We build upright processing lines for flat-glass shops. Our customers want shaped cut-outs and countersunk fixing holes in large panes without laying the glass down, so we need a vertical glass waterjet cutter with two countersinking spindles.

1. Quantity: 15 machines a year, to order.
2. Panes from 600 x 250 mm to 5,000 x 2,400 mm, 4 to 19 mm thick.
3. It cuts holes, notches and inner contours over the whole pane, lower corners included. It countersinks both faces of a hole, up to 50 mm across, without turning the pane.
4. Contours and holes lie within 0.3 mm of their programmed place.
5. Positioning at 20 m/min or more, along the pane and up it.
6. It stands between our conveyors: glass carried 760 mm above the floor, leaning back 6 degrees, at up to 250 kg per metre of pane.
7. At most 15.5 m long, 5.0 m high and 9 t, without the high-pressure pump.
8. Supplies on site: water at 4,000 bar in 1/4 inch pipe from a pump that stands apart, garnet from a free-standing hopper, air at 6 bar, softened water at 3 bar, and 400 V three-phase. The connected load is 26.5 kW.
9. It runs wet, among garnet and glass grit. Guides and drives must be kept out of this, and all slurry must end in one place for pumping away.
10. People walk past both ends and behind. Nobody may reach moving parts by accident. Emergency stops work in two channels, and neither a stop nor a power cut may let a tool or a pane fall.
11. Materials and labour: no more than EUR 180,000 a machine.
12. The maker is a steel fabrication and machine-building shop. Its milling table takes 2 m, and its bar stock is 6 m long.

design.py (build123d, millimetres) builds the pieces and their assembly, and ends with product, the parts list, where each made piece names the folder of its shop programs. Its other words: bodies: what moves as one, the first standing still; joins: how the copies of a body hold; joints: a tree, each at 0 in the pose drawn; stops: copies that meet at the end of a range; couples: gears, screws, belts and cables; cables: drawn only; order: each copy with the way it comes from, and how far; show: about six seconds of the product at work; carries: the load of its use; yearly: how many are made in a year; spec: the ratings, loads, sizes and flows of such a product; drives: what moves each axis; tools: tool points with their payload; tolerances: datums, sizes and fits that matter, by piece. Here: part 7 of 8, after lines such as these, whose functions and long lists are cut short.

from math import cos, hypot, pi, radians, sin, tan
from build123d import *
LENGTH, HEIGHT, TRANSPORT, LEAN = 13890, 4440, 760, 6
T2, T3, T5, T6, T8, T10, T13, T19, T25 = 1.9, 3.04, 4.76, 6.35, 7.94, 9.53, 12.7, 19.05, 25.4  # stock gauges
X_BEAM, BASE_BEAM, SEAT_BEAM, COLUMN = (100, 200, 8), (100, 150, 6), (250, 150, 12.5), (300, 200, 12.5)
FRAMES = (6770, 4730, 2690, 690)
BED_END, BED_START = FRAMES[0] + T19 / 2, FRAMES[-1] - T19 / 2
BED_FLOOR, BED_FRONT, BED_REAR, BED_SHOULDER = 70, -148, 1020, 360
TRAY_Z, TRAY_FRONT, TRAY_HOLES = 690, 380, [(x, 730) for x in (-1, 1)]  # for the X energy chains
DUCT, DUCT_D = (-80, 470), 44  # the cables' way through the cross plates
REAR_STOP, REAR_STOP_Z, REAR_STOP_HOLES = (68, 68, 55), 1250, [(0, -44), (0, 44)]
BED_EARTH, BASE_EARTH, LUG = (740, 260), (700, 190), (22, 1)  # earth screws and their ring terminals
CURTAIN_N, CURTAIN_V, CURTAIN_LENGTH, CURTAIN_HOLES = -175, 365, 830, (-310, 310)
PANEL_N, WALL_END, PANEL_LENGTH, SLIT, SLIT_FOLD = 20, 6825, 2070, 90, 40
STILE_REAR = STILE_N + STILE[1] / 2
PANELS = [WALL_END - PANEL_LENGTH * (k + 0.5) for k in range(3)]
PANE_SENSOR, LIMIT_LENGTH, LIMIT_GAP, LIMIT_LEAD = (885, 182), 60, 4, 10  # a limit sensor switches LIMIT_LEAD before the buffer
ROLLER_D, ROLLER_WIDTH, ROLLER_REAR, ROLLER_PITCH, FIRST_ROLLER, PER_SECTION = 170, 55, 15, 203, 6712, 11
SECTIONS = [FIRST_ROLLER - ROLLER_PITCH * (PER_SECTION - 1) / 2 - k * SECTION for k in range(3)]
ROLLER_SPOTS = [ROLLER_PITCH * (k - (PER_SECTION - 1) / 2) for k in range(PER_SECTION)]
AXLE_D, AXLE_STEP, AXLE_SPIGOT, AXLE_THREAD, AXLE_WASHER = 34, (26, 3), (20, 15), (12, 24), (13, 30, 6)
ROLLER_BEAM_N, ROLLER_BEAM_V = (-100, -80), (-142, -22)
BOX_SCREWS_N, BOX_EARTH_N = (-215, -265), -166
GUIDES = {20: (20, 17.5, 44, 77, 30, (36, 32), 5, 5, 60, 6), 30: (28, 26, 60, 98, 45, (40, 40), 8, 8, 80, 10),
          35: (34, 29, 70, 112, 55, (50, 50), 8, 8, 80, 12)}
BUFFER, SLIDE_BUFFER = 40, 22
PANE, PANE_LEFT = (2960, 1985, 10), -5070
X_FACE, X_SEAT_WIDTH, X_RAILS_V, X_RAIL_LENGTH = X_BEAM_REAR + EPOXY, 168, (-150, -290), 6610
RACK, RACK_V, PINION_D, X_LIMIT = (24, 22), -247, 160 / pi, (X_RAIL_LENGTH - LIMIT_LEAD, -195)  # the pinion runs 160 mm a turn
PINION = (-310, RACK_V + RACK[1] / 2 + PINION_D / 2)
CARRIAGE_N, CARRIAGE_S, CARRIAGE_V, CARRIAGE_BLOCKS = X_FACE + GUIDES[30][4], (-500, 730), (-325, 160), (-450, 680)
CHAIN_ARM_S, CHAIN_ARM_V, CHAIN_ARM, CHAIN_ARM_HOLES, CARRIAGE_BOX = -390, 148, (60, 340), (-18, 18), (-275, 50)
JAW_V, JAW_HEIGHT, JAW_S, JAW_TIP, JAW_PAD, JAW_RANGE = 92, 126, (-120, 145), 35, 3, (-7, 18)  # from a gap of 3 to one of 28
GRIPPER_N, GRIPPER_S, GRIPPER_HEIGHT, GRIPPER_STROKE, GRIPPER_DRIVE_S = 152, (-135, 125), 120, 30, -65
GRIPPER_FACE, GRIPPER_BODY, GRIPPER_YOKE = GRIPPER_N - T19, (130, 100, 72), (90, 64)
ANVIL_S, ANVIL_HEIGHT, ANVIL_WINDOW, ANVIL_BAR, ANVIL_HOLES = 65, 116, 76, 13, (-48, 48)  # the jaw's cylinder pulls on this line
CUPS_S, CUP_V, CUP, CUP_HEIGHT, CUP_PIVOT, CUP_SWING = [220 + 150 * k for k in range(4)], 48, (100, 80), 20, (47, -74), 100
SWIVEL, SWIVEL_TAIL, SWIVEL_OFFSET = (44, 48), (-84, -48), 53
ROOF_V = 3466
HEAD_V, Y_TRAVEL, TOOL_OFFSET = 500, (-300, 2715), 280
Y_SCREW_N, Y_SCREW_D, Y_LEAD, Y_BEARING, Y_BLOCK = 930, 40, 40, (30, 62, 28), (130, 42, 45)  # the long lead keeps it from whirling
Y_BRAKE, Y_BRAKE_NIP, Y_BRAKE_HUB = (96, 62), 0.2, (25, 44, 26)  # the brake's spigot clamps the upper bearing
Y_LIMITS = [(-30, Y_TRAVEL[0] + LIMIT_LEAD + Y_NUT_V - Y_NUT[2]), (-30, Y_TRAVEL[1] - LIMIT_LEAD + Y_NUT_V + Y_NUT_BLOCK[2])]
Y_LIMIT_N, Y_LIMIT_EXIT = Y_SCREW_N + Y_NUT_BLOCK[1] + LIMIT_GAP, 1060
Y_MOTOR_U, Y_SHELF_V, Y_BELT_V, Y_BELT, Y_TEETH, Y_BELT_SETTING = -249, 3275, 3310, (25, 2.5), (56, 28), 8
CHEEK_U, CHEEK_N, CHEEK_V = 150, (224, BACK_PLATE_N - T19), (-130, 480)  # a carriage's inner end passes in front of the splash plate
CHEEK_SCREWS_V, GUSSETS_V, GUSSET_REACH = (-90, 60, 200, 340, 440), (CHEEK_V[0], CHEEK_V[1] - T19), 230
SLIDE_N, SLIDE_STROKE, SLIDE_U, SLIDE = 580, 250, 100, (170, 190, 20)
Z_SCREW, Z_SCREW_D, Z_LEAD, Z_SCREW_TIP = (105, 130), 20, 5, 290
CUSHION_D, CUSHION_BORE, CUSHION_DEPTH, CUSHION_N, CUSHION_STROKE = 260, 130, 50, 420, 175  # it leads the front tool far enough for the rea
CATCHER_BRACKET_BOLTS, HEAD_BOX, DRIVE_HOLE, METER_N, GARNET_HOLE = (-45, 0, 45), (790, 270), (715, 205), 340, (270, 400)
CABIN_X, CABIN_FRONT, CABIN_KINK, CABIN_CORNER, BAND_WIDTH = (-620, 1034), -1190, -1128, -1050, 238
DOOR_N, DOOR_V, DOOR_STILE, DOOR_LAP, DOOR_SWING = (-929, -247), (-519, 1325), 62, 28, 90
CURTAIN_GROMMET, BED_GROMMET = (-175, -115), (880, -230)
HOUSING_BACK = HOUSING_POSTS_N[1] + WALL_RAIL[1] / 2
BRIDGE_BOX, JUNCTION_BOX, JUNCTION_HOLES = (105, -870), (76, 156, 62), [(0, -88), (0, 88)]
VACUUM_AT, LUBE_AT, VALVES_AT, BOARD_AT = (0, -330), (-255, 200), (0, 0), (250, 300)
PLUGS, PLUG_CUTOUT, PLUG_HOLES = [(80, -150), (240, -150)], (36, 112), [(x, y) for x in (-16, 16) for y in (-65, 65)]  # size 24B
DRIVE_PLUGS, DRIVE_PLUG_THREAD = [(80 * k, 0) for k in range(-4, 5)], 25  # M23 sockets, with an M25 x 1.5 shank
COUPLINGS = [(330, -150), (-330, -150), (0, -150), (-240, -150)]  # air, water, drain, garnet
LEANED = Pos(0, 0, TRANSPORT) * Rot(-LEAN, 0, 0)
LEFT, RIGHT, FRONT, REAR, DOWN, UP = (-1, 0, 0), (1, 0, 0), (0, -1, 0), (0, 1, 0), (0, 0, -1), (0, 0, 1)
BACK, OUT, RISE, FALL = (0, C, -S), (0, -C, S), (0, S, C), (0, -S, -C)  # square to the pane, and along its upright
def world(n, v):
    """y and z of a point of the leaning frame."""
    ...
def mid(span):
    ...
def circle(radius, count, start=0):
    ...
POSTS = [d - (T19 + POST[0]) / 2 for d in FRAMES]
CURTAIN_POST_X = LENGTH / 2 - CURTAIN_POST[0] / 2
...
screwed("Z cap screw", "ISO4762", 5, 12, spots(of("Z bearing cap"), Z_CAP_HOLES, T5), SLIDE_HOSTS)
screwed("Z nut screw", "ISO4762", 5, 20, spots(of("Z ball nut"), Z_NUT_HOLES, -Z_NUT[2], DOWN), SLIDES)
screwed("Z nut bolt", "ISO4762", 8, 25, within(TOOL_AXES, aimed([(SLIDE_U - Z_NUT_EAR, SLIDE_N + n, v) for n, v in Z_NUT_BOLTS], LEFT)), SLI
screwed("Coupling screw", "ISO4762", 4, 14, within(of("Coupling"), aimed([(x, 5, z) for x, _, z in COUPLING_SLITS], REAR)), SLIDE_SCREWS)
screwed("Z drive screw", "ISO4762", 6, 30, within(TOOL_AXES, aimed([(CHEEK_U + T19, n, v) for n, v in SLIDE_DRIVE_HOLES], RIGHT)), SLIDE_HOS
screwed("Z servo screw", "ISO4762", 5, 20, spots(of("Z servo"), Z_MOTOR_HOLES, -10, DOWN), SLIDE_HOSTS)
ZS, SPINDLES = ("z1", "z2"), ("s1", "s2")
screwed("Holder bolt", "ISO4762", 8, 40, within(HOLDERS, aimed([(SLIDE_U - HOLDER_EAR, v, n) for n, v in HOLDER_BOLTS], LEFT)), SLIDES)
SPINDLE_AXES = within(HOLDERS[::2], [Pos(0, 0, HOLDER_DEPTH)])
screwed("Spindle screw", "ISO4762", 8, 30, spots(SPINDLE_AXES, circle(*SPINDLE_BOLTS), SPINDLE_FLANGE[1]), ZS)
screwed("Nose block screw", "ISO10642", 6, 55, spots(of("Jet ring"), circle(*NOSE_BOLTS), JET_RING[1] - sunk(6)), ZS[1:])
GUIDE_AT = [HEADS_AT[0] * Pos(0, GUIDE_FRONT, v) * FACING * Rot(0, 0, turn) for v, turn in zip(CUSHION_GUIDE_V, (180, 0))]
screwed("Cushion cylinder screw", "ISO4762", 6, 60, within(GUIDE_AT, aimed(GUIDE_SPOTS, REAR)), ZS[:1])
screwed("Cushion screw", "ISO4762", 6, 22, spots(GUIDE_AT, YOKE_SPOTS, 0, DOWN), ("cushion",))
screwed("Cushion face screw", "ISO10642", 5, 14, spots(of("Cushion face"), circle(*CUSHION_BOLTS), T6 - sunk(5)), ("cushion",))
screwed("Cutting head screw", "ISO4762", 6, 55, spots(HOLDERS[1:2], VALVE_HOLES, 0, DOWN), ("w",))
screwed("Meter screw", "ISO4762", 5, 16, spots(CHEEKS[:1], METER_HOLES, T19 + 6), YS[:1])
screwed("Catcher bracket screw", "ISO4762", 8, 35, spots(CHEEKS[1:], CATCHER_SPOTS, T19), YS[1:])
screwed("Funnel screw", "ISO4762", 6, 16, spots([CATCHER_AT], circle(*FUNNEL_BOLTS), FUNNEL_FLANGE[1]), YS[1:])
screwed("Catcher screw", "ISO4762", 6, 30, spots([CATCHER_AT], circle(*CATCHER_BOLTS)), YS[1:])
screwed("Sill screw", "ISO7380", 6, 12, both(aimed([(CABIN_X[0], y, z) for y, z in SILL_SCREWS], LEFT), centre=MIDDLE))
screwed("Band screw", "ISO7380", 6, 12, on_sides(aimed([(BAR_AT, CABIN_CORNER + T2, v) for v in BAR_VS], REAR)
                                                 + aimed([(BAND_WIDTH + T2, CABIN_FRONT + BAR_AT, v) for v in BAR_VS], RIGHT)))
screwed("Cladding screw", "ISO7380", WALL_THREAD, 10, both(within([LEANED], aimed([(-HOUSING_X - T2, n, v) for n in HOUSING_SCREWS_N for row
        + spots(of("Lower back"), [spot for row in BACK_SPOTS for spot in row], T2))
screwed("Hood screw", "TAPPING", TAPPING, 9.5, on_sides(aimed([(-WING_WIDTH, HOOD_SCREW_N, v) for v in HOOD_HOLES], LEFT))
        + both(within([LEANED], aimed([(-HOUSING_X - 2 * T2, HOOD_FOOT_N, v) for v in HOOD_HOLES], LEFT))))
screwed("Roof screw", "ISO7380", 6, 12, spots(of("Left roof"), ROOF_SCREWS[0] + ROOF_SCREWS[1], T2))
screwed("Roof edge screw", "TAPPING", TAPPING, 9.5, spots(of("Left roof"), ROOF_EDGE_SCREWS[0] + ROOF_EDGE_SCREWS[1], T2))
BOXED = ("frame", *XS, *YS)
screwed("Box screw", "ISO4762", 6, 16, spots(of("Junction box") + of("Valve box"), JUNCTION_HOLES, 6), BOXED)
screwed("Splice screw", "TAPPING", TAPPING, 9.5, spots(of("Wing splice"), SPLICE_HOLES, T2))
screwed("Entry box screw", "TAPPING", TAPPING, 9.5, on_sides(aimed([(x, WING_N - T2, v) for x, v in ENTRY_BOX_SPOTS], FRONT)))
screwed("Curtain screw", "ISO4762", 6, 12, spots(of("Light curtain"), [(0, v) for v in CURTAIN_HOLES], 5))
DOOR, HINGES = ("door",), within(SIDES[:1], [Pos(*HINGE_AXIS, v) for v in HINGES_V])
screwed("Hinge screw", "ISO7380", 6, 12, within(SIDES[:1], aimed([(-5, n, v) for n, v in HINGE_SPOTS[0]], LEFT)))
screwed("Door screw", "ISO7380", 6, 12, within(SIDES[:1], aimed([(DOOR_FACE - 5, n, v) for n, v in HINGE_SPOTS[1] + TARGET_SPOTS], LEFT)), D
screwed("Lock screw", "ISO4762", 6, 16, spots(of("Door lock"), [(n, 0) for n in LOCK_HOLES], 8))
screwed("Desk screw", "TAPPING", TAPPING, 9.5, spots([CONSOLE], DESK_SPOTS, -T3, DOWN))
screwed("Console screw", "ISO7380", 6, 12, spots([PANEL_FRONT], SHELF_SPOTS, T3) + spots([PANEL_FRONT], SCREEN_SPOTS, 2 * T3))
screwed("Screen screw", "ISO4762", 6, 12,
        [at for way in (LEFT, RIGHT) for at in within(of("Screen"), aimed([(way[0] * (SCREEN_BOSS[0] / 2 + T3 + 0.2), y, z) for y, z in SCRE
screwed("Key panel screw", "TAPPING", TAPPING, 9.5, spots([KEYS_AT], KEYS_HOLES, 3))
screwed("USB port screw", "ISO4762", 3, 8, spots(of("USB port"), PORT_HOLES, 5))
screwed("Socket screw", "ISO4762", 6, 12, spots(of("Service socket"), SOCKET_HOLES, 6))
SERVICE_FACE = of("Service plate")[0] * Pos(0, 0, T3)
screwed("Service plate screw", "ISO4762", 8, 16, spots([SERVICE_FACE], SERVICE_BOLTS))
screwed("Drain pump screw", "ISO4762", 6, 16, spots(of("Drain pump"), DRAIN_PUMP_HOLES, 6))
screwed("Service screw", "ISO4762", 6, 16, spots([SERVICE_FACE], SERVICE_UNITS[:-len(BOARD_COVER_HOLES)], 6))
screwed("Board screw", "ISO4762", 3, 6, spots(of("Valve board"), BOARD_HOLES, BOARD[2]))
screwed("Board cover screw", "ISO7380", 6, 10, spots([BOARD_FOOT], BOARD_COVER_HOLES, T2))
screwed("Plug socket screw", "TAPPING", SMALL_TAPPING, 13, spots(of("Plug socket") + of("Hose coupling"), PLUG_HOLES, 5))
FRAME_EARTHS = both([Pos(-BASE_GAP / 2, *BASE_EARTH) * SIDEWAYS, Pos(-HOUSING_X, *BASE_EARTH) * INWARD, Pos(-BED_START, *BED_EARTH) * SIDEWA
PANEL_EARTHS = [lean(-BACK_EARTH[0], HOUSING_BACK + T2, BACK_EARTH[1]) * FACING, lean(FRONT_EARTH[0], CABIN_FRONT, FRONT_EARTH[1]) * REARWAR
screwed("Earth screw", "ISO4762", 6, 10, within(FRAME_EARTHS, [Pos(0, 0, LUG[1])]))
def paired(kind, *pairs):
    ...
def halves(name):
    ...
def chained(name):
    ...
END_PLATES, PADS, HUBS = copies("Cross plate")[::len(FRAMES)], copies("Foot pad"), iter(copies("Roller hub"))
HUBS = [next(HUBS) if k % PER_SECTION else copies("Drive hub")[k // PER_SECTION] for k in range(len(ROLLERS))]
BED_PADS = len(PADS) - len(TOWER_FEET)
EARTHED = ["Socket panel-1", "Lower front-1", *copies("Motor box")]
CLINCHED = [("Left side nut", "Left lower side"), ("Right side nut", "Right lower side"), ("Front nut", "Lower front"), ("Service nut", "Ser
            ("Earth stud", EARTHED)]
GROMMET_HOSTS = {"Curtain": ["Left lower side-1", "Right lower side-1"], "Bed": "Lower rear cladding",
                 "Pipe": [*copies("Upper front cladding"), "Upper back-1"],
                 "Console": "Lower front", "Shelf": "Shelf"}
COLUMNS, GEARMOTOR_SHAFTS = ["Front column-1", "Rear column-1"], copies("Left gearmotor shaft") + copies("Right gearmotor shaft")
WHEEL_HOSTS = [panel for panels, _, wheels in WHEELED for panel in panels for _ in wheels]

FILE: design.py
BED_TUBES = {name: [f"{run} {name}-{k}" for k in (1, 2) for run in RUNS] for name in ("front tube", "rear tube", "skirt rail")}
X_BEAMS = ["Left X beam-1", "Right X beam-1", "Right X beam-2", "Left X beam-2"]

JOINS = [
    *paired("weld", *(("Cross plate", row) for row in (*BED_TUBES.values(), X_BEAMS, "Rear post", "Middle post")),
            *((f"Outer {name}", f"Inner {name}") for name in (*BED_TUBES, "wall rail")), ("Left X beam", "Right X beam"),
            ([post for row in halves("Middle post") for post in row[:-1]], [BED_TUBES["rear tube"][k] for k in (0, 1, 1, 2, 3, 3)]),
            ("Tie", "Rear post"), ("Tie", "Middle post"), ("Tie", "Stile"), ("Strut", "Tie"), ("Strut", "Stile"),
            ("Stile cap", [row[k] for row in halves("Stile") for k in (0, -1)]),
            *(("Knee plate", copies(name)[::len(FRAMES)]) for name in ("Stile", "Middle post")), ("Gap lug", [row[-1] for row in halves("Roller beam")]),
            (PADS[:BED_PADS], "Cross plate"), ("Curtain lug", END_PLATES), ("Curtain lug", "Curtain post"),
            ("Post cap", "Curtain post"), ("Trough flange", copies("Trough")[::3]),
            ("Cross plate", [row[k] for row in halves("Roller beam") for k in (0, 0, 1, 2)])),
    *([rail, stile, "weld"] for run, bays in zip(RUNS, (slice(2), slice(1, None)))
      for rails, stiles in zip(halves(f"{run} wall rail"), halves("Stile")) for rail in rails for stile in stiles[bays]),
    *chained("Roller beam"), *chained("Trough"),
    *paired("weld", ("Stub", "Stub plate"), (copies("Stub")[:2], "Gallows post"), (copies("Stub")[2:], "Pipe arm post"), ("Gallows post", "Gallows bar"),
            ("Gallows leg", "Gallows bar"), ("Pipe arm post", "Pipe arm"), ("Pipe arm drop", "Pipe arm")),
    *paired("weld", ("Base beam", "Front seat"), ("Base beam", "Rear seat"), ("Link", "Base beam"), ("Link plate", "Link"), ("Seam post", "Base beam"),
            ("Corner post", "Base beam"), (PADS[BED_PADS:-2], "Base beam"), (PADS[-2:], "Sill"),
            *((copies("Left outrigger") + copies("Right outrigger"), name) for name in ("Base beam", "Sill")),
            *((name, COLUMNS) for name in ("Column foot", "Column cap", "Rail pad", "Stop lug", "Motor shelf")), ("Stop lug", "Rail pad"),
            ("Bridge web", "Bridge flange"), ("Bridge rib", "Bridge flange"), ("Bridge rib", "Bridge web"), ("Desk cheek", "Desk"), ("Sump end", "Sump"),
            ("Pan rib", "Floor pan")),

    *([rail, host, "weld"] for rail in copies("Floor rail") for host in copies("Base beam") + copies("Sill")),
    *paired("press", ("Tyre", HUBS), ("Sprocket", HUBS), ("Roller bearing outer", "Roller hub"),
            (copies("Roller bearing inner") + copies("Gap roller inner"), "Roller axle"), ("Y brake hub", "Y ball screw"), ("Standoff", "Service plate"),
            ("X splice dowel", "X splice"), ("X splice dowel", 2 * X_BEAMS[1::2]), ("Column dowel", "Column foot"),
            ("Column dowel", ["Front seat-1", "Rear seat-1"]), ("Z nut dowel", "Z nut block"), ("Z nut dowel", "Slide plate"), *CLINCHED),
    *paired("press", ("Y bearing inner", "Y ball screw"), ("Z bearing inner", "Z ball screw")),  # close fits that the lock nuts clamp
    *paired("press", ("Tool arbor", "Spindle shaft")),  # the spindle's drawbar pulls the taper in, and lets it go again
    *paired("clamp", ("Coupling", "Z ball screw"), ("Coupling", "Z servo shaft")),
    *paired("snap", ("Wall wheel", WHEEL_HOSTS), ("Hub clip", "Roller hub"), ("Axle clip", "Roller axle"),
            ("Sight plug", ["Lower sight panel-1", "Upper sight panel-1"]),
            *((f"{kind} grommet", hosts) for kind, hosts in GROMMET_HOSTS.items())),
    *paired("glue", ("Jaw pad", copies("Jaw plate") + copies("Anvil")), ("Door pane", "Door frame"), ("Screen glass", "Screen"),
            ("Curtain window", "Light curtain"), (X_BEAMS, "X seat"), ("Y seat", "Rail pad")),
    *paired("rests", ("Keyboard", "Shelf"), ("Sump pump", "Sump"), ("Offcut screen", "Sump")),
    *([rib, rail, "rests"] for rib in copies("Pan rib") for rail in copies("Floor rail")),
]

# ---------------------------------------------------------------- joints and drives

JOINTS, STOPS, COUPLES, DRIVES = [], [], [], []


def joint(name, kind, on, at, axis, span=None, **more):
    JOINTS.append({"name": name, "type": kind, "on": on, "moves": name, "at": list(at.position), "axis": list(axis), **({"range": list(span)} if span else {}),
                   **more})


def slide(name, on, at, axis, span, *stops, **more):
    joint(name, "slide", on, at, axis, span, **more)
    STOPS.extend({"joint": name, "at": end, "between": list(pair)} for end, pair in zip(span, stops))


def geared(follows, drive, ratio, *between):
    COUPLES.append({"follows": follows, "drive": drive, "ratio": ratio, "between": list(between), "unit": True})


def driven(name, fixed, moving, rated, peak, speed, **more):
    DRIVES.append({"joint": name, "by": [fixed, moving], "rated": rated, "peak": peak, "speed": speed, **more})


def nth(name, k):
    return copies(name)[k]


for k, (body, at) in enumerate(zip(ROLLER_BODIES, ROLLERS)):
    joint(body, "hinge", "frame", at, BACK)
    if k % PER_SECTION:
        COUPLES.append({"follows": body, "drive": ROLLER_BODIES[k - 1], "between": [nth("Sprocket", k), nth("Sprocket", k - 1)],
                        "belt": nth("Roller chain", k - 1 - k // PER_SECTION)})
for body, at in zip(GAP_BODIES, GAP_ROLLERS):
    joint(body, "hinge", "frame", at, BACK)
for body, motor, output in zip(CONVEYORS, copies("Left gearmotor") + copies("Right gearmotor"), GEARMOTOR_SHAFTS):
    driven(body, motor, output, 53, 90, 280)

X_OUTER = X_RAIL_LENGTH + CARRIAGE_BLOCKS[0] - GUIDES[30][3] / 2  # how far the pane's edge goes before its carriage meets the near buffer
X_ENDS, X_GAP = (-X_OUTER - PANE_LEFT, X_OUTER - PANE_LEFT - PANE[0]), PANE[0] - 2 * (CARRIAGE_S[1] + SLIDE_BUFFER)
X_RANGES = [(X_ENDS[0], X_ENDS[1] + X_GAP), (X_ENDS[0] - X_GAP, X_ENDS[1])]  # they share the rails: each runs on until it meets the other
X_STOPS = [("X block-1", "Buffer-1"), copies("Carriage buffer"), ("X block-5", "Buffer-2")]
for k, x in enumerate(XS):
    slide(x, "frame", of("X block")[4 * k], RIGHT, X_RANGES[k], *X_STOPS[k:k + 2], after={XS[1 - k]: X_ENDS[1 - k]})
    joint(PINIONS[k], "hinge", x, X_AXES[k], BACK)
    geared(PINIONS[k], x, 360 / (pi * PINION_D), nth("Pinion", k), "Rack-1")
    driven(x, nth("X servo", k), nth("X servo shaft", k), 2370, 4700, 417)
    slide(GRIPPERS[k], x, GRIPPER_AXES[k], BACK, (0, GRIPPER_STROKE), *[(nth("Gripper piston", k), nth("Gripper cylinder", k))] * 2)
    driven(GRIPPERS[k], nth("Gripper piston", k), nth("Gripper cylinder", k), 1180, 1180, 100)
    slide(JAWS[k], GRIPPERS[k], JAW_AXES[k], OUT, JAW_RANGE, *[(nth("Jaw piston", k), nth("Jaw cylinder", k))] * 2)
    driven(JAWS[k], nth("Jaw cylinder", k), nth("Jaw piston", k), 480, 480, 100)
for k, cup in enumerate(CUPS):
    joint(cup, "hinge", XS[k // len(CUPS_S)], SWIVEL_FACES[k], LEFT, (0, CUP_SWING))
    driven(cup, nth("Swivel drive", k), nth("Swivel flange", k), 10, 10, 180)
BACK_OFF = 200  # clears a jaw's tip from the pane
RELEASED = {"x1": -BACK_OFF, "x2": BACK_OFF, **dict.fromkeys(GRIPPERS, GRIPPER_STROKE), **dict.fromkeys(CUPS, CUP_SWING)}
joint("pane", "slide", "frame", of("Pane")[0], RIGHT, (0, LENGTH / 2 - PANE_LEFT), loose=True,
      after=RELEASED)  # it stands on the rollers, and leaves at the right

for k, y in enumerate(YS):
    slide(y, "frame", of("Y block")[4 * k], RISE, [v - HEAD_V for v in Y_TRAVEL],
          *((nth("Y block", 4 * k + end), nth("Buffer", 2 + 4 * k + end)) for end in (0, 1)))
    joint(Y_SCREWS[k], "hinge", "frame", Y_AXES[k], RISE)
    geared(Y_SCREWS[k], y, -360 / Y_LEAD, nth("Y ball screw", k), nth("Y ball nut", k))
    joint(Y_ROTORS[k], "hinge", "frame", of("Motor shelf")[k], RISE)
    COUPLES.append({"follows": Y_ROTORS[k], "drive": Y_SCREWS[k], "between": [nth("Motor pulley", k), nth("Screw pulley", k)], "belt": nth("Y belt", k)})
    driven(y, nth("Y servo", k), nth("Y servo shaft", k), 2680, 8000, 417, brake=True)

for k, (z, toward) in enumerate(zip(SLIDES, (BACK, BACK, OUT))):
    slide(z, SLIDE_HOSTS[k], of("Slide block")[4 * k], toward, (0, SLIDE_STROKE),
          *((nth("Slide block", 4 * k + end), nth("Slide buffer", 2 * k + end)) for end in (1, 0)))
    joint(SLIDE_SCREWS[k], "hinge", SLIDE_HOSTS[k], of("Z ball screw")[k], toward)
    geared(SLIDE_SCREWS[k], z, -360 / Z_LEAD, nth("Z ball screw", k), nth("Z ball nut", k))
    driven(z, nth("Z servo", k), nth("Z servo shaft", k), 2700, 8000, 167, brake=True)
for k, (spindle, toward) in enumerate(zip(SPINDLES, (BACK, OUT))):
    joint(spindle, "hinge", ZS[k], SPINDLE_AXES[k], toward)
    driven(spindle, nth("Spindle", k), nth("Spindle shaft", k), 5.8, 8, 54000)
slide("cushion", ZS[0], GUIDE_AT[0], BACK, (0, CUSHION_STROKE), *[("Cushion piston-1", "Cushion cylinder-1")] * 2)
driven("cushion", "Cushion cylinder-1", "Cushion piston-1", 147, 147, 200)  # both cylinders together
HINGE_PAIR = ["Moving hinge leaf-1", "Fixed hinge leaf-1"]
joint("door", "hinge", "frame", HINGES[0], FALL, (0, DOOR_SWING), holds_by=HINGE_PAIR)
STOPS.append({"joint": "door", "at": DOOR_SWING, "between": HINGE_PAIR})

# ---------------------------------------------------------------- order of assembly

ALL = slice(None)


def step(names, way, travel):
    return {"put": list(names), "from": [round(k, 6) for k in way], "travel": travel}


def fit(name, way, travel=300, pick=ALL):
    return [step(copies(name)[pick], way, travel)]


def singly(name, way, travel=300, pick=ALL):
    return [step([copy], way, travel) for copy in copies(name)[pick]]


def outward(name, travel=300):
    """The left copies come from the left, and the right ones from the right."""
    return [step(row, way, travel) for row, way in zip(halves(name), (LEFT, RIGHT))]


def seat(name, way=UP, travel=100, pick=ALL, inside=None):
    """Along a direction of the piece's own; copies that share it go in together, each with the moving part inside it."""
    steps = {}
    for k, at in list(enumerate(of(name)))[pick]:
        heading = tuple(round(part, 6) + 0 for part in (at * Pos(*way)).position - at.position)
        steps.setdefault(heading, []).extend(nth(piece, k) for piece in (name, inside) if piece)
    return [step(names, heading, travel) for heading, names in steps.items()]


def tighten(*names, pick=ALL, clear=12):
    return [move for name in names for move in seat(name, UP, SCREWS[name][2] + clear, pick)]


def routed(names, *legs):
    """In several straight moves, given from the piece's place outward."""
    return [{"put": list(names), "path": [list(Vector(way) * travel) for way, travel in legs]}]


def group(label, steps, *legs):
    return [{"group": label, "steps": list(steps)}, *routed(["@" + label], *zip(legs[::2], legs[1::2]))]


def share(name, k, count):
    """The k-th of count equal runs of a piece's copies."""
    run = len(of(name)) // count
    return slice(k * run, (k + 1) * run)


def one(k):
    return slice(k, k + 1)


def foot_steps(pick):
    return fit("Foot nut", DOWN, 80, pick) + fit("Levelling foot", DOWN, 80, pick)


def earth_steps(k):
    """An earth lug and its screw, let down beside the frame."""
    way = Plane(FRAME_EARTHS[k]).z_dir
    return [move for name in ("Earth lug", "Earth screw") for move in routed([nth(name, k)], (way, 25), (UP, 700))]


def earthed(cover):
    """A cover with its earth stud, lug and nut."""
    k = EARTHED.index(cover)
    return [step([cover], UP, 300)] + seat("Earth stud", DOWN, 20, one(k)) + seat("Earth lug", UP, 20, one(len(FRAME_EARTHS) + k)) + seat("Earth nut", UP, 20, one(k))


def tower_steps():
    yield from fit("Base beam", UP, pick=one(0)) + fit("Front seat", RIGHT) + fit("Rear seat", RIGHT) + fit("Base beam", RIGHT, pick=one(1))
    yield from outward("Link") + outward("Link plate") + fit("Left outrigger", LEFT) + fit("Right outrigger", RIGHT) + outward("Sill")
    yield from fit("Foot pad", DOWN, 40, slice(BED_PADS, None)) + fit("Floor rail", UP) + fit("Seam post", UP) + fit("Corner post", UP)
    yield from (move for k in (0, 1, 3, 4) for move in earth_steps(k))
    yield from foot_steps(slice(BED_PADS, None)) + group("sump", fit("Sump", UP) + singly("Sump end", UP), UP, 300)
    yield from seat("Sump washer", UP, 20) + tighten("Sump screw") + fit("Sump pump", UP) + fit("Offcut screen", UP)
    yield from group("floor pan", fit("Floor pan", UP) + fit("Pan rib", DOWN), UP, 300)
    for k, (name, way) in enumerate((("Front column", BACK), ("Rear column", OUT))):
        column_steps = fit(name, UP) + fit("Column foot", DOWN, pick=one(k)) + fit("Column cap", RISE, pick=one(k))
        column_steps += fit("Rail pad", way, pick=share("Rail pad", k, 2)) + fit("Stop lug", way, pick=share("Stop lug", k, 2))
        yield from group(name.lower(), column_steps + fit("Motor shelf", way, pick=one(k)), UP, 600)
    yield from tighten("Column bolt")


def bed_steps(k):
    """One welded bed with its wall frame, feet and skirts."""
    def own(name, way, travel=300):
        return fit(name, way, travel, share(name, k, 2))

    def spliced(name, way, travel=300):
        return [move for run in RUNS for move in own(f"{run} {name}", way, travel)]

    end, feet = (LEFT, RIGHT)[k], slice(k * BED_PADS // 2, (k + 1) * BED_PADS // 2)
    yield from own("Cross plate", UP) + spliced("front tube", FRONT) + spliced("rear tube", DOWN, 100) + spliced("skirt rail", FRONT)
    yield from fit("Foot pad", DOWN, 40, feet) + own("Left X beam", RISE) + own("Right X beam", RISE) + singly("Roller beam", RISE, pick=share("Roller beam", k, 2))
    yield from own("Gap lug", RISE) + own("Rear post", UP, 500) + own("Middle post", UP, 500) + own("Tie", RISE) + own("Stile", OUT)
    yield from own("Strut", BACK) + own("Knee plate", end) + own("Rear stop", REAR, 100) + tighten("Rear stop screw", pick=share("Rear stop screw", k, 2))
    yield from own("Stile cap", RISE) + spliced("wall rail", OUT) + own("Curtain lug", end) + own("Curtain post", end) + own("Post cap", RISE)
    yield from seat("Earth lug", UP, 60, one(2 + 3 * k)) + tighten("Earth screw", pick=one(2 + 3 * k), clear=50)
    yield from foot_steps(feet) + own("Lifting eye", RISE, 60) + own("Skirt", FRONT) + tighten("Skirt screw", pick=share("Skirt screw", k, 2))


def tie_steps():
    """The beds are bolted to the tower from behind, and to each other under the jet."""
    for bolts, way in zip(halves("Link bolt"), (RIGHT, LEFT)):
        yield from routed(bolts, (way, 70), (DOWN, 100), (REAR, 1700))
    for name in ("X splice", "X splice bolt", "X splice dowel"):
        front, under = halves(name)
        yield from routed(front, (OUT, 500), (RISE, 4000)) + routed(under, (FALL, 50), (OUT, 500), (RISE, 4000))


def wet_steps():
    """Splash walls, trays and troughs slide in from the beds' ends."""
    for k, end in enumerate((LEFT, RIGHT)):
        yield from routed([nth("Passage guard", k)], (end, -42), (RISE, 3200))
        yield from fit("Short splash wall", end, 6500, one(k)) + fit("Splash wall", end, 4500, share("Splash wall", k, 2))
    yield from tighten("Splash wall screw")
    for k, end in enumerate((LEFT, RIGHT)):
        yield from fit("Short chain tray", end, 6500, one(k)) + fit("Chain tray", end, 4500, share("Chain tray", k, 2))
    yield from tighten("Tray screw") + outward("End cover", 60) + tighten("End cover screw")
    for k, end in enumerate((LEFT, RIGHT)):
        yield from group(f"trough {k + 1}", singly("Trough", UP, pick=share("Trough", k, 2)) + fit("Trough flange", end, pick=one(k)), end, 6500)
    yield from tighten("Trough screw")


def conveyor_steps():
    for k, hub in enumerate(HUBS):
        roller = [step([hub], UP, 100), step([nth("Tyre", k)], BACK, 100), step([nth("Sprocket", k)], OUT, 60)]
        if k % PER_SECTION:
            idler = one(k - 1 - k // PER_SECTION)
            roller += seat("Roller bearing outer", DOWN, 60, idler, "Roller bearing inner") + seat("Hub clip", DOWN, 30, idler)
            roller += fit("Roller axle", OUT, 120, idler) + seat("Axle clip", DOWN, 30, idler)
        yield from group(f"cartridge {k + 1}", roller, BACK, AXLE_SPIGOT[1] + 2, RISE, 180, OUT, 250)
    for k, body in enumerate(GAP_BODIES):
        axle = one(len(IDLERS) + k)
        roller = seat("Gap roller", pick=one(k), inside="Gap roller inner") + fit("Roller axle", OUT, 120, axle) + seat("Axle clip", DOWN, 30, axle)
        yield from group(body, roller, BACK, AXLE_SPIGOT[1] + 2, RISE, 180)
    yield from seat("Axle washer", UP, 20) + tighten("Axle screw")
    yield from seat("Left gearmotor", UP, 200, inside="Left gearmotor shaft") + seat("Right gearmotor", UP, 200, inside="Right gearmotor shaft")
    yield from tighten("Gearmotor screw") + seat("Set screw", UP, 30) + [{"put": copies("Roller chain"), "in_place": "wound"}]
    yield from (move for roof in copies("Guide roof") for move in routed([roof], (RISE, 60), (BACK, 300)))
    yield from fit("Drip strip spacer", RISE, 200)
    yield from fit("Drip strip", RISE, 170) + fit("Middle drip strip", RISE, 170) + tighten("Drip strip screw")
    yield from fit("Left rail cover", RISE, 200) + fit("Right rail cover", RISE, 200)
    yield from fit("Left inner rail cover", RISE, 200) + fit("Right inner rail cover", RISE, 200) + tighten("Rail cover screw")
    yield from (move for box in copies("Motor box") for move in group(box.lower(), earthed(box), OUT, 300))
    yield from tighten("Motor box screw")


def junction_steps(k):
    box = seat("Valve box", pick=one(k - 1)) if k else seat("Junction box")
    return box + tighten("Box screw", pick=share("Box screw", k, len(BOXED)))


def carriage_steps(k):
    yield from fit("Carriage plate", UP, pick=one(k))
    for j in range(len(CUPS_S)):
        cup = k * len(CUPS_S) + j
        arm = seat("Swivel drive", UP, 100, one(cup), "Swivel flange") + fit("Cup arm", (RIGHT, LEFT)[k], 60, one(cup))
        yield from group(CUPS[cup], arm + tighten("Cup arm screw", pick=share("Cup arm screw", cup, len(CUPS))) + fit("Suction cup", OUT, 60, one(cup)),
                         OUT, 200)
    yield from fit("Feeler", OUT, 200, one(k)) + tighten("Carriage screw", pick=share("Carriage screw", k, 2))
    gripper = fit("Gripper plate", UP, pick=one(k)) + seat("Gripper cylinder", DOWN, 100, one(k), "Gripper piston")
    gripper += seat("Jaw cylinder", UP, 100, one(k), "Jaw piston") + fit("Jaw link", OUT, 60, one(k))
    gripper += tighten("Jaw link screw", pick=share("Jaw link screw", k, 2)) + fit("Anvil", OUT, 150, one(k))
    gripper += tighten("Gripper screw", pick=share("Gripper screw", k, 2)) + fit("Jaw pad", OUT, 50, one(2 + k))
    yield from group(GRIPPERS[k], gripper, OUT, 200) + tighten("Gripper cylinder screw", pick=share("Gripper cylinder screw", k, 2))
    yield from junction_steps(1 + k) + seat("Carriage buffer", pick=one(k)) + tighten("Carriage buffer screw", pick=one(k), clear=22)


def x_axis_steps():
    yield {"put": copies("X seat"), "in_place": "poured"}
    yield from (move for name in ("X middle rail", "X rail", "Middle rack", "Rack") for move in singly(name, BACK, 100))
    yield from tighten("X rail screw", "Rack screw")
    for k in (1, 0):
        for j in (1 - k, k):
            yield step(copies("X block")[4 * k + 2 * j:][:2], LEFT, round(of("X block")[4 * k + 2 * j].position.X + X_RAIL_LENGTH + 300))
    for k, x in enumerate(XS):
        yield from group(f"{x} carriage", carriage_steps(k), RISE, 15, BACK, 250)
        motor = seat("X servo", UP, 100, one(k), "X servo shaft") + fit("Pinion", OUT, 60, one(k)) + seat("Pinion screw", UP, 20, one(k))
        yield from seat("X block washer", UP, 20, share("X block washer", k, 2))
        yield from tighten("X block screw", pick=share("X block screw", k, 2)) + group(f"{x} drive", motor, BACK, 70)
    yield from tighten("X servo screw", clear=320) + fit("Buffer", BACK, 80, slice(2)) + tighten("Buffer screw", pick=slice(2), clear=40)
    yield from seat("Stop bar", UP, 80, slice(2)) + tighten("Stop bar screw", pick=slice(4))
    yield from seat("Limit sensor", UP, 80, slice(2)) + seat("Sensor nut", UP, 60, slice(2)) + fit("Chain arm", RISE, 100) + tighten("Chain arm screw")


def slide_steps(k):
    """One slide on its cheek, with its screw, servo and tool."""
    def part(name):
        return share(name, k, len(SLIDES))

    def own(name, way=UP, travel=100, inside=None):
        return seat(name, way, travel, part(name), inside)

    def bolted(*names):
        return [move for name in names for move in tighten(name, pick=part(name))]

    inner, toward = Plane(of("Slide rail")[2 * k]).z_dir, (BACK, BACK, OUT)[k]
    yield from own("Slide rail") + bolted("Slide rail screw")
    yield from [step(copies("Slide block")[part("Slide block")][j::2], toward, 450) for j in (1, 0)]
    yield from own("Slide buffer") + bolted("Slide buffer screw") + own("Slide plate") + bolted("Slide plate screw")
    feed = own("Z ball screw", inside="Z ball nut") + own("Z nut block", UP, 300) + bolted("Z nut screw")
    bearing = own("Z bearing block") + own("Z bearing outer", UP, 60, "Z bearing inner") + own("Z bearing cap") + bolted("Z cap screw")
    feed += group(f"{SLIDES[k]} bearing", bearing, -Vector(toward), 100) + own("Z lock nut", DOWN, 60) + own("Coupling", DOWN, 60)
    feed += own("Z motor plate", UP, 60) + own("Z servo", DOWN, 60, "Z servo shaft") + bolted("Z servo screw", "Coupling screw")
    yield from group(f"{SLIDES[k]} feed", feed, inner, 200) + bolted("Z nut bolt", "Z drive screw") + own("Z nut dowel", UP, 40) + own("Holder shim")
    if SLIDES[k] in ZS:
        j = ZS.index(SLIDES[k])
        tool = fit("Spindle holder", UP, pick=one(j)) + seat("Spindle", UP, 320, one(j),
                                                             "Spindle shaft") + tighten("Spindle screw", pick=share("Spindle screw", j, 2))
        if j:
            tool += seat("Nose block") + seat("Jet ring") + tighten("Nose block screw") + seat("Hose fitting", UP, 30, one(2))
        tool += seat("Tool arbor", pick=one(j)) + seat("Countersink", pick=one(j))
    else:
        tool = fit("Head holder", UP) + seat("Cutting head", UP, 150) + tighten("Cutting head screw") + seat("Pipe swivel", UP, 30)
    yield from group(f"{SLIDES[k]} tool", tool, inner, 200) + bolted("Holder bolt")


def head_steps(k):
    if k:
        pot = seat("Catcher pot") + seat("Catcher target", DOWN, 200) + seat("Catcher balls", UP, 200) + seat("Catcher seal", DOWN)
        pot += seat("Catcher bracket") + tighten("Catcher screw") + seat("Hose fitting", UP, 30, one(3)) + seat("Drain fitting", UP, 30)
        yield from fit("Rear cheek", UP) + list(slide_steps(2)) + group("catcher", pot, LEFT, 250) + tighten("Catcher bracket screw")
    else:
        cushion = seat("Cushion ring") + seat("Hose fitting", UP, 30, slice(2)) + seat("Outer cushion seal") + seat("Inner cushion seal")
        cushion += seat("Cushion face") + tighten("Cushion face screw")
        yield from fit("Front cheek", UP) + list(slide_steps(0)) + seat("Cushion cylinder", REAR, 150, inside="Cushion piston")
        yield from tighten("Cushion cylinder screw") + list(slide_steps(1)) + seat("Abrasive meter") + tighten("Meter screw")
        yield from group("water cushion", cushion, BACK, 300) + tighten("Cushion screw")
    yield from junction_steps(3 + k) + seat("Splash plate", UP, 300, one(k)) + tighten("Splash plate screw", pick=share("Splash plate screw", k, 2))


def y_axis_steps(k):
    """Rails, screw, back plate, head and servo of one column."""
    def part(name):
        return share(name, k, 2)

    def own(name, way=UP, travel=100, inside=None):
        return seat(name, way, travel, part(name), inside)

    def bolted(*names, clear=12):
        return [move for name in names for move in tighten(name, pick=part(name), clear=clear)]

    toward, side, buffers = (BACK, OUT)[k], (LEFT, RIGHT)[k], slice(2 + 4 * k, 6 + 4 * k)
    yield {"put": copies("Y seat")[part("Y seat")], "in_place": "poured"}
    yield from own("Y rail") + bolted("Y rail screw") + [step(copies("Y block")[part("Y block")][j::2], RISE, 3200) for j in (0, 1)]
    yield from seat("Buffer", pick=buffers) + tighten("Buffer screw", pick=buffers, clear=40) + seat("Limit sensor", UP, 80, slice(2 + 2 * k, 4 + 2 * k))
    yield from seat("Stop bar", pick=slice(2 + 2 * k, 4 + 2 * k)) + tighten("Stop bar screw", pick=slice(4 + 4 * k, 8 + 4 * k))
    feed = own("Y ball screw", inside="Y ball nut") + fit("Y nut block", RISE, 2800, one(k)) + bolted("Y nut screw")
    for end in (one(2 * k), one(2 * k + 1)):
        feed += seat("Y bearing block", UP, 150, end) + seat("Y bearing outer", UP, 150, end, "Y bearing inner") + seat("Y lock nut", UP, 150, end)
    feed += own("Y bearing cap") + bolted("Y cap screw") + own("Y brake", UP, 200, "Y brake hub") + bolted("Y brake screw")
    yield from own("Y shim") + group(f"{YS[k]} feed", feed, toward, 300) + bolted("Y bearing bolt", clear=40)
    yield from group(f"{YS[k]} saddle", own("Back plate") + fit("Gusset", toward, pick=part("Gusset")) + bolted("Back plate screw"), toward, 200)
    yield from bolted("Y block screw", "Y nut bolt", clear=GUSSET_REACH)
    yield from group(f"{YS[k]} head", head_steps(k), toward, 125, side, 100, RISE, 3300) + bolted("Gusset screw", "Cheek screw")
    yield from own("Y servo", DOWN, 120, "Y servo shaft") + bolted("Y servo screw", clear=300) + own("Y servo washer", UP, 30) + own("Y servo nut", UP, 30)
    yield from fit("Screw pulley", RISE, 60, one(k)) + fit("Motor pulley", RISE, 60, one(k))
    yield from seat("Pulley screw", UP, 45, slice(k, None, 2)) + [{"put": [nth("Y belt", k)], "in_place": "wound"}]


def wall_steps():
    bridge = fit("Bridge flange", UP) + fit("Bridge web", RISE) + fit("Bridge rib", RISE)
    gallows = fit("Gallows post", UP) + fit("Stub", OUT, pick=slice(2)) + fit("Stub plate", OUT, pick=slice(2)) + fit("Gallows bar", RISE) + fit("Gallows leg", FALL)
    arm = fit("Pipe arm post", UP) + fit("Stub", OUT, pick=one(2)) + fit("Stub plate", OUT, pick=one(2)) + fit("Pipe arm", RISE) + fit("Pipe arm drop", FALL)
    yield from routed(copies("Catcher funnel"), (OUT, 70), (RISE, 3000)) + routed(copies("Funnel screw"), (OUT, 330), (RISE, 3000))
    for name in ("Lower panel", "Lower sight panel", "Upper panel", "Upper sight panel", "Slit panel", "Right slit panel"):
        yield from fit(name, OUT, 60)
    yield from tighten("Panel screw") + fit("Sight plug", OUT, 20) + routed(copies("Wall wheel"), (OUT, 50), (RISE, 3600))
    yield from group("bridge", bridge, RISE, 300) + tighten("Bridge bolt") + seat("Column dowel", UP, 40) + junction_steps(0)
    yield from fit("Pane sensor", OUT, 50) + seat("Sensor nut", UP, 30, slice(2, None))
    yield from group("gallows", gallows, RISE, 2700) + group("pipe arm", arm, RISE, 400) + tighten("Stub screw")
    yield from seat("Height sensor") + tighten("Height sensor screw") + seat("Pipe clamp") + seat("Pipe elbow") + tighten("Pipe clamp screw")
    yield from fit("Jaw block", OUT, 100) + tighten("Jaw block screw") + fit("Pane", OUT, 40)
    for k, jaw in enumerate(JAWS):
        yield from group(jaw, fit("Jaw plate", UP, pick=one(k)) + fit("Jaw pad", BACK, 50, one(k)), OUT, 100)
    yield from tighten("Jaw plate screw")


def service_steps():
    plate = fit("Service plate", UP) + seat("Service nut", UP, 20) + seat("Standoff") + seat("Valve board") + tighten("Board screw") + seat("Board cover") + tighten("Board cover screw")
    plate += seat("Vacuum pump") + seat("Grease pump") + seat("Valve terminal") + tighten("Service screw")
    yield from seat("Drain pump", UP, 60) + tighten("Drain pump screw")
    yield from group("service plate", plate, BACK, 400) + tighten("Service plate screw")

def cover_steps():
    yield from fit("Lower front cladding", RISE, 4000)
    for name in ("Upper front cladding", "Lower rear cladding", "Upper rear cladding"):
        yield from outward(name, 60)
    yield from group("socket panel", earthed("Socket panel-1") + seat("Drive socket") + seat("Drive socket nut", UP, 30), BACK, 300)
    yield from fit("Lower back", BACK) + fit("Upper back", BACK) + tighten("Cladding screw")
    yield from seat("Plug socket") + seat("Hose coupling") + tighten("Plug socket screw") + seat("Bed grommet", UP, 20) + seat("Pipe grommet", UP, 20)
    for (nuts, panel), way in zip(CLINCHED[:2], (LEFT, RIGHT)):
        yield from group(panel.lower(), fit(panel, UP) + seat(nuts, UP, 20), way, 40, OUT, 1500)
    yield from outward("Plinth", 60) + tighten("Sill screw") + fit("Left upper side", LEFT) + fit("Right upper side", RIGHT)
    yield from fit("Left hood", RISE, 800) + fit("Right hood", RISE, 800) + tighten("Hood screw")
    yield from fit("Lower band", OUT) + fit("Upper band", OUT) + fit("Nut bar", RISE, 4100)
    yield from group("lower front", earthed("Lower front-1") + seat("Front nut", UP, 20), OUT, 300) + fit("Upper front", OUT)
    corners, *flanks = tighten("Band screw")
    yield from [corners, *(move for put in flanks for move in routed(put["put"], (put["from"], put["travel"]), (RISE, 4100)))]
    yield from fit("Left roof", RISE) + fit("Right roof", RISE) + tighten("Roof screw", "Roof edge screw") + seat("Wing splice") + tighten("Splice screw")
    yield from fit("Entry box", OUT) + tighten("Entry box screw") + seat("Light curtain") + tighten("Curtain screw")
    yield from seat("Curtain window", UP, 20) + seat("Curtain grommet", UP, 20)
    yield from group("door", fit("Door frame", UP) + seat("Door pane") + seat("Lock target"), LEFT, 100)
    yield from [step(copies("Fixed hinge leaf") + copies("Moving hinge leaf"), LEFT, 60)] + tighten("Hinge screw", "Door screw")
    yield from seat("Door lock") + tighten("Lock screw")


def console_steps():
    desk = fit("Desk", UP) + outward("Desk cheek") + seat("Key panel") + tighten("Key panel screw") + seat("Stop button") + seat("Handwheel") + seat("Dial nut", UP, 30)
    yield from fit("Shelf", OUT) + fit("Screen bracket", OUT) + tighten("Console screw") + seat("Console grommet", UP, 20) + seat("Shelf grommet", UP, 20)
    yield from group("desk", desk, FRONT, 400) + tighten("Desk screw")
    yield from seat("Screen", inside="Screen glass") + tighten("Screen screw") + fit("Keyboard", UP)
    yield from seat("USB port") + tighten("USB port screw") + seat("Service socket") + tighten("Socket screw")


ORDER = [*tower_steps(), *group("left bed", bed_steps(0), LEFT, 900), *group("right bed", bed_steps(1), RIGHT, 1200), *tie_steps(),
         *conveyor_steps(), *x_axis_steps(), *wet_steps(), *y_axis_steps(0), *y_axis_steps(1), *wall_steps(), *service_steps(), *cover_steps(),
         *console_steps()]

# ---------------------------------------------------------------- cables and hoses

# An energy chain is drawn as one round cable, with the 24 V and fieldbus lead in it; a cylinder's two hoses and its switches' lead
# are drawn as one; the grease lines end at the valve boxes, short of the blocks and nuts
CABLES, POWER, SIGNAL, CHAIN = [], "#e07a1f plastic", "#3c3c3c plastic", "black plastic"
AIR, VACUUM, WATER, GREASE, EARTH, GARNET = "#3d8fe0 plastic", "#d9c24a plastic", "#d8e4ea plastic", "#7a5a2a plastic", "#8fbf2a plastic", "#b5655a plastic"
HOSE_RUN, CHAIN_D, BOX_TOP, OVERHEAD, SOCKET_BACK = 172, 24, JUNCTION_BOX[2], ROOF_V - 100, HOUSING_BACK - 18
CHAIN_LANES = (6, 24, -12, 31, 41, 55, 67, 80)
MAINS_SOCKET, CONTROL_SOCKET = range(len(PLUGS))
DRIVE_SOCKETS = dict(zip(("x2", "s1", "s2", "z2", "z1", "w", "y1", "y2", "x1"), DRIVE_PLUGS))


def points(frame, *corners):
    return [(frame * Pos(*corner)).position for corner in corners]


def leaning(side, *corners):
    """Corners in the leaning frame, on the right (side = 1) or mirrored to the left."""
    return points(LEANED, *((side * x, n, v) for x, n, v in corners))


def upright(side, *corners):
    return [Vector(side * x, y, z) for x, y, z in corners]


def cable(d, finish, *runs):
    """Each run is a body and its corners, which are rounded to three diameters; from one run to the next the cable hangs free."""
    through = []
    for body, corners in runs:
        ways = [(b - a).normalized() for a, b in zip(corners, corners[1:])]
        marks = [(corners[0], ways[0])]
        for corner, before, after in zip(corners[1:], ways, ways[1:]):
            lead = 3.2 * d * tan(radians(before.get_angle(after)) / 2)
            marks += [(corner - before * lead, before), (corner + after * lead, after)]
        marks.append((corners[-1], ways[-1]))
        through += [[body, list(at), list(way)] for (at, way), last in zip(marks, [None, *marks]) if not last or (at - last[0]).length > 1]
    CABLES.append({"d": d, "finish": finish, "through": through})


def laid(d, finish, corners):
    cable(d, finish, ("frame", corners))


def from_socket(k, lane, n):
    """Leaves the k-th socket forward as far as n; a lane is a place on its insert."""
    x, v = 16 * (lane % 2) - 8 - PLUGS[k][0], 14 * (lane // 2) - 42 + PLUGS[k][1]
    return leaning(1, (x, SOCKET_BACK, v), (x, n, v))


def from_drive(axis):
    x, v = DRIVE_SOCKETS[axis]
    return leaning(1, (-x, SOCKET_BACK + T2, v), (-x, 1310, v))


def from_coupling(k):
    x, v = COUPLINGS[k]
    return leaning(1, (-x, SOCKET_BACK, v), (-x, 1290, v))


def from_lug(k, run):
    return points(of("Earth lug")[k], (LUG[0], 0, 3.7), (LUG[0] + run, 0, 3.7))


def from_unit(at, x, y, z):
    """Leaves a unit on the service plate downward, past the vacuum pump."""
    clear = 215 if x > 0 else -215
    return points(SERVICE_FACE, (at[0] + x, at[1] + y, z), (at[0] + x, at[1] + y - 60, z), (clear, -200, z), (clear, -540, z), (clear, -600, 150),
                  (clear, -780, 150))


def to_duct(socket, side, lane):
    """Out of the housing, forward over the sump, and into a bed's front duct; also the y and z at which it runs there."""
    (dy, dz), x = [*circle(13, 5), (0, 0)][lane], 500 + 14 * lane
    y, z, n, v = DUCT[0] + dy, DUCT[1] + dz, BED_GROMMET[0] + dy, BED_GROMMET[1] + dz
    start = from_socket(socket, lane + 3 * (side + 1), 1300) + leaning(side, (x - 200, 1180, v), (x - 200, n, v), (x, n, v))
    return start + upright(side, (x, 700, 300), (x, y, 300), (x, y, z)), y, z


def bed_cables(side):
    under, curtain_foot = ROLLER_BEAM_V[0] - 9, CURTAIN_V - CURTAIN_LENGTH / 2
    for lane, d in enumerate(SECTIONS):  # conveyor motors
        (start, y, z), x = to_duct(MAINS_SOCKET, side, lane), d - ROLLER_SPOTS[0]
        laid(8, POWER, start + upright(side, (x, y, z)) + leaning(side, (x, -65, under), (x, -165, under), (x - 155, -165, under), (x - 155, -165, -45),
                                                                  (x - 155, -200, -45)))
        strap = from_lug(len(FRAME_EARTHS) + len(PANEL_EARTHS) + len(SECTIONS) * (side > 0) + lane, 22)  # from the box to the motor's earth terminal
        laid(4, EARTH, strap + leaning(side, (x - 175, BOX_EARTH_N, -45), (x - 175, -200, -45)))
    (start, y, z), x = to_duct(CONTROL_SOCKET, side, 3), CURTAIN_POST_X - 35  # light curtain at the bed's end
    laid(5, SIGNAL, start + upright(side, (x, y, z)) + leaning(side, (x, CURTAIN_N, -300), (x, CURTAIN_N, curtain_foot)))
    (start, y, z), x, (sensor_x, v) = to_duct(CONTROL_SOCKET, side, 4), BED_END + 18, X_LIMIT  # limit sensor, from inside the X beam
    laid(4, SIGNAL, start + upright(side, (x, y, z)) + leaning(side, (x, 65, -240), (sensor_x, 65, -240), (sensor_x, 65, v),
                                                               (sensor_x, CARRIAGE_N - LIMIT_GAP - LIMIT_LENGTH, v)))
    (start, y, z), x, box = to_duct(CONTROL_SOCKET, side, 5), POSTS[1] - 60, BED_REAR + REAR_STOP[2] / 2  # rear stop button
    laid(5, SIGNAL, start + upright(side, (x, y, z), (x, y, 200), (x, box, 200), (POSTS[1], box, 450), (POSTS[1], box, REAR_STOP_Z - REAR_STOP[1] / 2)))
    wall, (n, v) = abs(CABIN_X[side > 0]), CURTAIN_GROMMET  # light curtain on the cabin
    laid(5, SIGNAL, to_duct(CONTROL_SOCKET, side, 2)[0][:-2]
         + leaning(side, (528, n - 30, -480), (528, n - 30, v), (wall - 40, n, v), (wall + 30, n, v), (wall + 30, n, curtain_foot)))
    for lane, d in enumerate(PANELS):  # pane sensors
        x, n, v, riser = d - PANE_SENSOR[0], STILE_REAR + 12 + 6 * lane, PANE_SENSOR[1], 340 + 8 * lane
        laid(4, SIGNAL, from_socket(CONTROL_SOCKET, 8 + lane, 1330)
             + leaning(side, (riser, 1200, 285), (riser, 220, 285), (riser, n, 240), (x - 60, n, 240), (x, 73, 240), (x, 73, v), (x, PANEL_N + 28, v)))


def carriage_cables(k):
    """The energy chain lies in the tray on the carriage's own side of the tower, with the servo's cable and the air, vacuum and grease hoses."""
    body, side, frame, rear, (s, v) = XS[k], 2 * k - 1, LEANED * Pos(PANE_LEFT + k * PANE[0], 0, 0), CARRIAGE_N + T19, CARRIAGE_BOX

    def riding(*corners):
        return points(frame, *((-side * s, n, v) for s, n, v in corners))

    sources = (from_socket(CONTROL_SOCKET, 7 - k, 1310), from_unit(VALVES_AT, -side * 130, -55, 20),
               points(SERVICE_FACE, (VACUUM_AT[0] + 60 + 60 * k, VACUUM_AT[1] - 80, 100), (60 + 60 * k, -700, 100)),
               from_unit(LUBE_AT, -50 + 10 * k, -55, 40), from_drive(body))
    for lane, (d, finish, source) in enumerate(zip((CHAIN_D, 8, 8, 4, 12), (CHAIN, AIR, VACUUM, GREASE, POWER), sources)):
        n, high, x = 400 + 60 * k + CHAIN_LANES[lane], CHAIN_ARM_V + T13 / 2 + CHAIN_D / 2, 290 + CHAIN_LANES[lane]
        (y, top), low = world(n, high), TRAY_Z + T2 + CHAIN_D / 2
        fixed = source + leaning(side, (x, 1200, -60)) + upright(side, (x, 900, low), (x, y, low), (X_RAIL_LENGTH + 60, y, low), (X_RAIL_LENGTH + 60, y, top),
                                                                 (X_RAIL_LENGTH - 40, y, top))
        to_servo = [(PINION[0], *corner) for corner in ((n, high), (340, high), (340, -70), (rear + 230, -70), (rear + 230, PINION[1] + 88))]
        to_box = [(s, n, high), (s, rear + BOX_TOP + d / 5, v + 55 - 20 * lane)]
        cable(d, finish, ("frame", fixed), (body, riding((CHAIN_ARM_S - 40, n, high), *(to_servo if finish == POWER else to_box))))
    for dv, corners in ((8, [(s + 80, 97, JAW_V), (GRIPPER_DRIVE_S - GRIPPER_BODY[0] / 2, 97, JAW_V)]),
                        (-8, [(s + 80, 100, 25), (ANVIL_S - 35, 100, 25), (ANVIL_S - 35, 100, JAW_V - 35)])):
        cable(6, AIR, (body, riding((s, rear, v + dv), (s, CARRIAGE_N - 10, v + dv))), (GRIPPERS[k], riding(*corners)))

    def clipped(lane, to, *corners):
        """Flat along the plate's back, under the rear head, and forward through a cup's notch."""
        n, start, down, row, notch = rear + 3, v - 70 + 6 * lane, s + 60 + 6 * lane, -114 - 5 * lane, CUP_PIVOT[1] - 2
        return body, riding((s + JUNCTION_BOX[0] / 2, n, start), (down, n, start), (down, n, row), (to, n, row), (to, n, notch),
                            *((*corner, notch) for corner in corners))

    for j, cup in enumerate(CUPS_S):
        beside = cup + T19 / 2 + 4
        cable(5, AIR, clipped(2 * j, cup - 30, (cup - 30, 110), (cup - SWIVEL_OFFSET, 110)))
        cable(5, VACUUM, clipped(2 * j + 1, cup + 44, (cup + 44, 160)),
              (CUPS[len(CUPS_S) * k + j], riding((beside, 40, -20), (beside, 40, CUP_V), (beside, CUP_HEIGHT, CUP_V))))


def beside_column(k, lane, u, n):
    """From the foot of the housing to a line beside column k: the rear one is reached from below, the front one from under the bridge."""
    if k:
        return leaning(1, (u, 1240, -20), (u, n, 240))
    x, v = 230 + 24 * (lane % 6), OVERHEAD + 24 * (lane // 6)
    return leaning(1, (x, 1240, -20), (x, 1100, 240), (x, 1100, v), (x, -400 - 26 * lane, v), (-u, -400 - 26 * lane, v), (-u, -n, v))


def chained_up(k, lane, route, source, n):
    """The fixed run of a head's energy chain, to where it hangs free under the head; also the u at which it does."""
    tower, u, fixed_end, bottom = TOWERS[k], CHEEK_U + T19 + BOX_TOP / 2 + CHAIN_LANES[lane], mid(Y_TRAVEL) + HEAD_BOX[1], Y_TRAVEL[0] - 20
    riser = beside_column(k, route, u, (1000, 1164)[k]) + k * points(tower, (u, 1164, fixed_end), (u, 1000, fixed_end))
    return ("frame", source + riser + points(tower, (u, 1000, bottom), (u, n, bottom), (u, n, bottom + 80))), u


def column_cables(k):
    tower, plug, brake = TOWERS[k], Y_SHELF_V - 205, Y_SCREW_ENDS[1] + Y_BRAKE[1] / 2
    laid(14, POWER, from_drive(YS[k]) + beside_column(k, 0, -400, 1090)
         + points(tower, (-400, 1090, plug), (-400, Y_SCREW_N, plug), (Y_MOTOR_U - 77, Y_SCREW_N, plug)))
    laid(5, SIGNAL, from_socket(CONTROL_SOCKET, 9 + k, 1300) + beside_column(k, 8, 160, 1130)
         + points(tower, (160, 1130, brake), (160, Y_SCREW_N, brake), (Y_BRAKE[0] / 2, Y_SCREW_N, brake)))
    for lane, (u, v) in enumerate(Y_LIMITS, 1):  # each limit sensor's lead leaves the column by a hole in its side
        side = -COLUMN[0] / 2 - 15 * lane
        laid(4, SIGNAL, from_socket(CONTROL_SOCKET, 10 + lane, 1300) + beside_column(k, lane, side, 1150)
             + points(tower, (side, 1150, v), (side, Y_LIMIT_EXIT, v), (u, Y_LIMIT_EXIT, v), (u, Y_LIMIT_N + LIMIT_LENGTH, v)))
    sources = (from_socket(CONTROL_SOCKET, 4 + k, 1290), from_unit(VALVES_AT, -100 + 20 * k, -55, 30), from_coupling(1),
               from_unit(LUBE_AT, -30 + 10 * k, -55, 40))
    for lane, (d, finish, source) in enumerate(zip((CHAIN_D, 8, 8, 4), (CHAIN, AIR, WATER, GREASE), sources)):
        n, v = HEAD_BOX
        fixed, u = chained_up(k, lane, 3 + lane, source, n)
        cable(d, finish, fixed, (YS[k], points(HEADS_AT[k], (u, n, v - 150), (u, n, v - JUNCTION_BOX[1] / 2))))
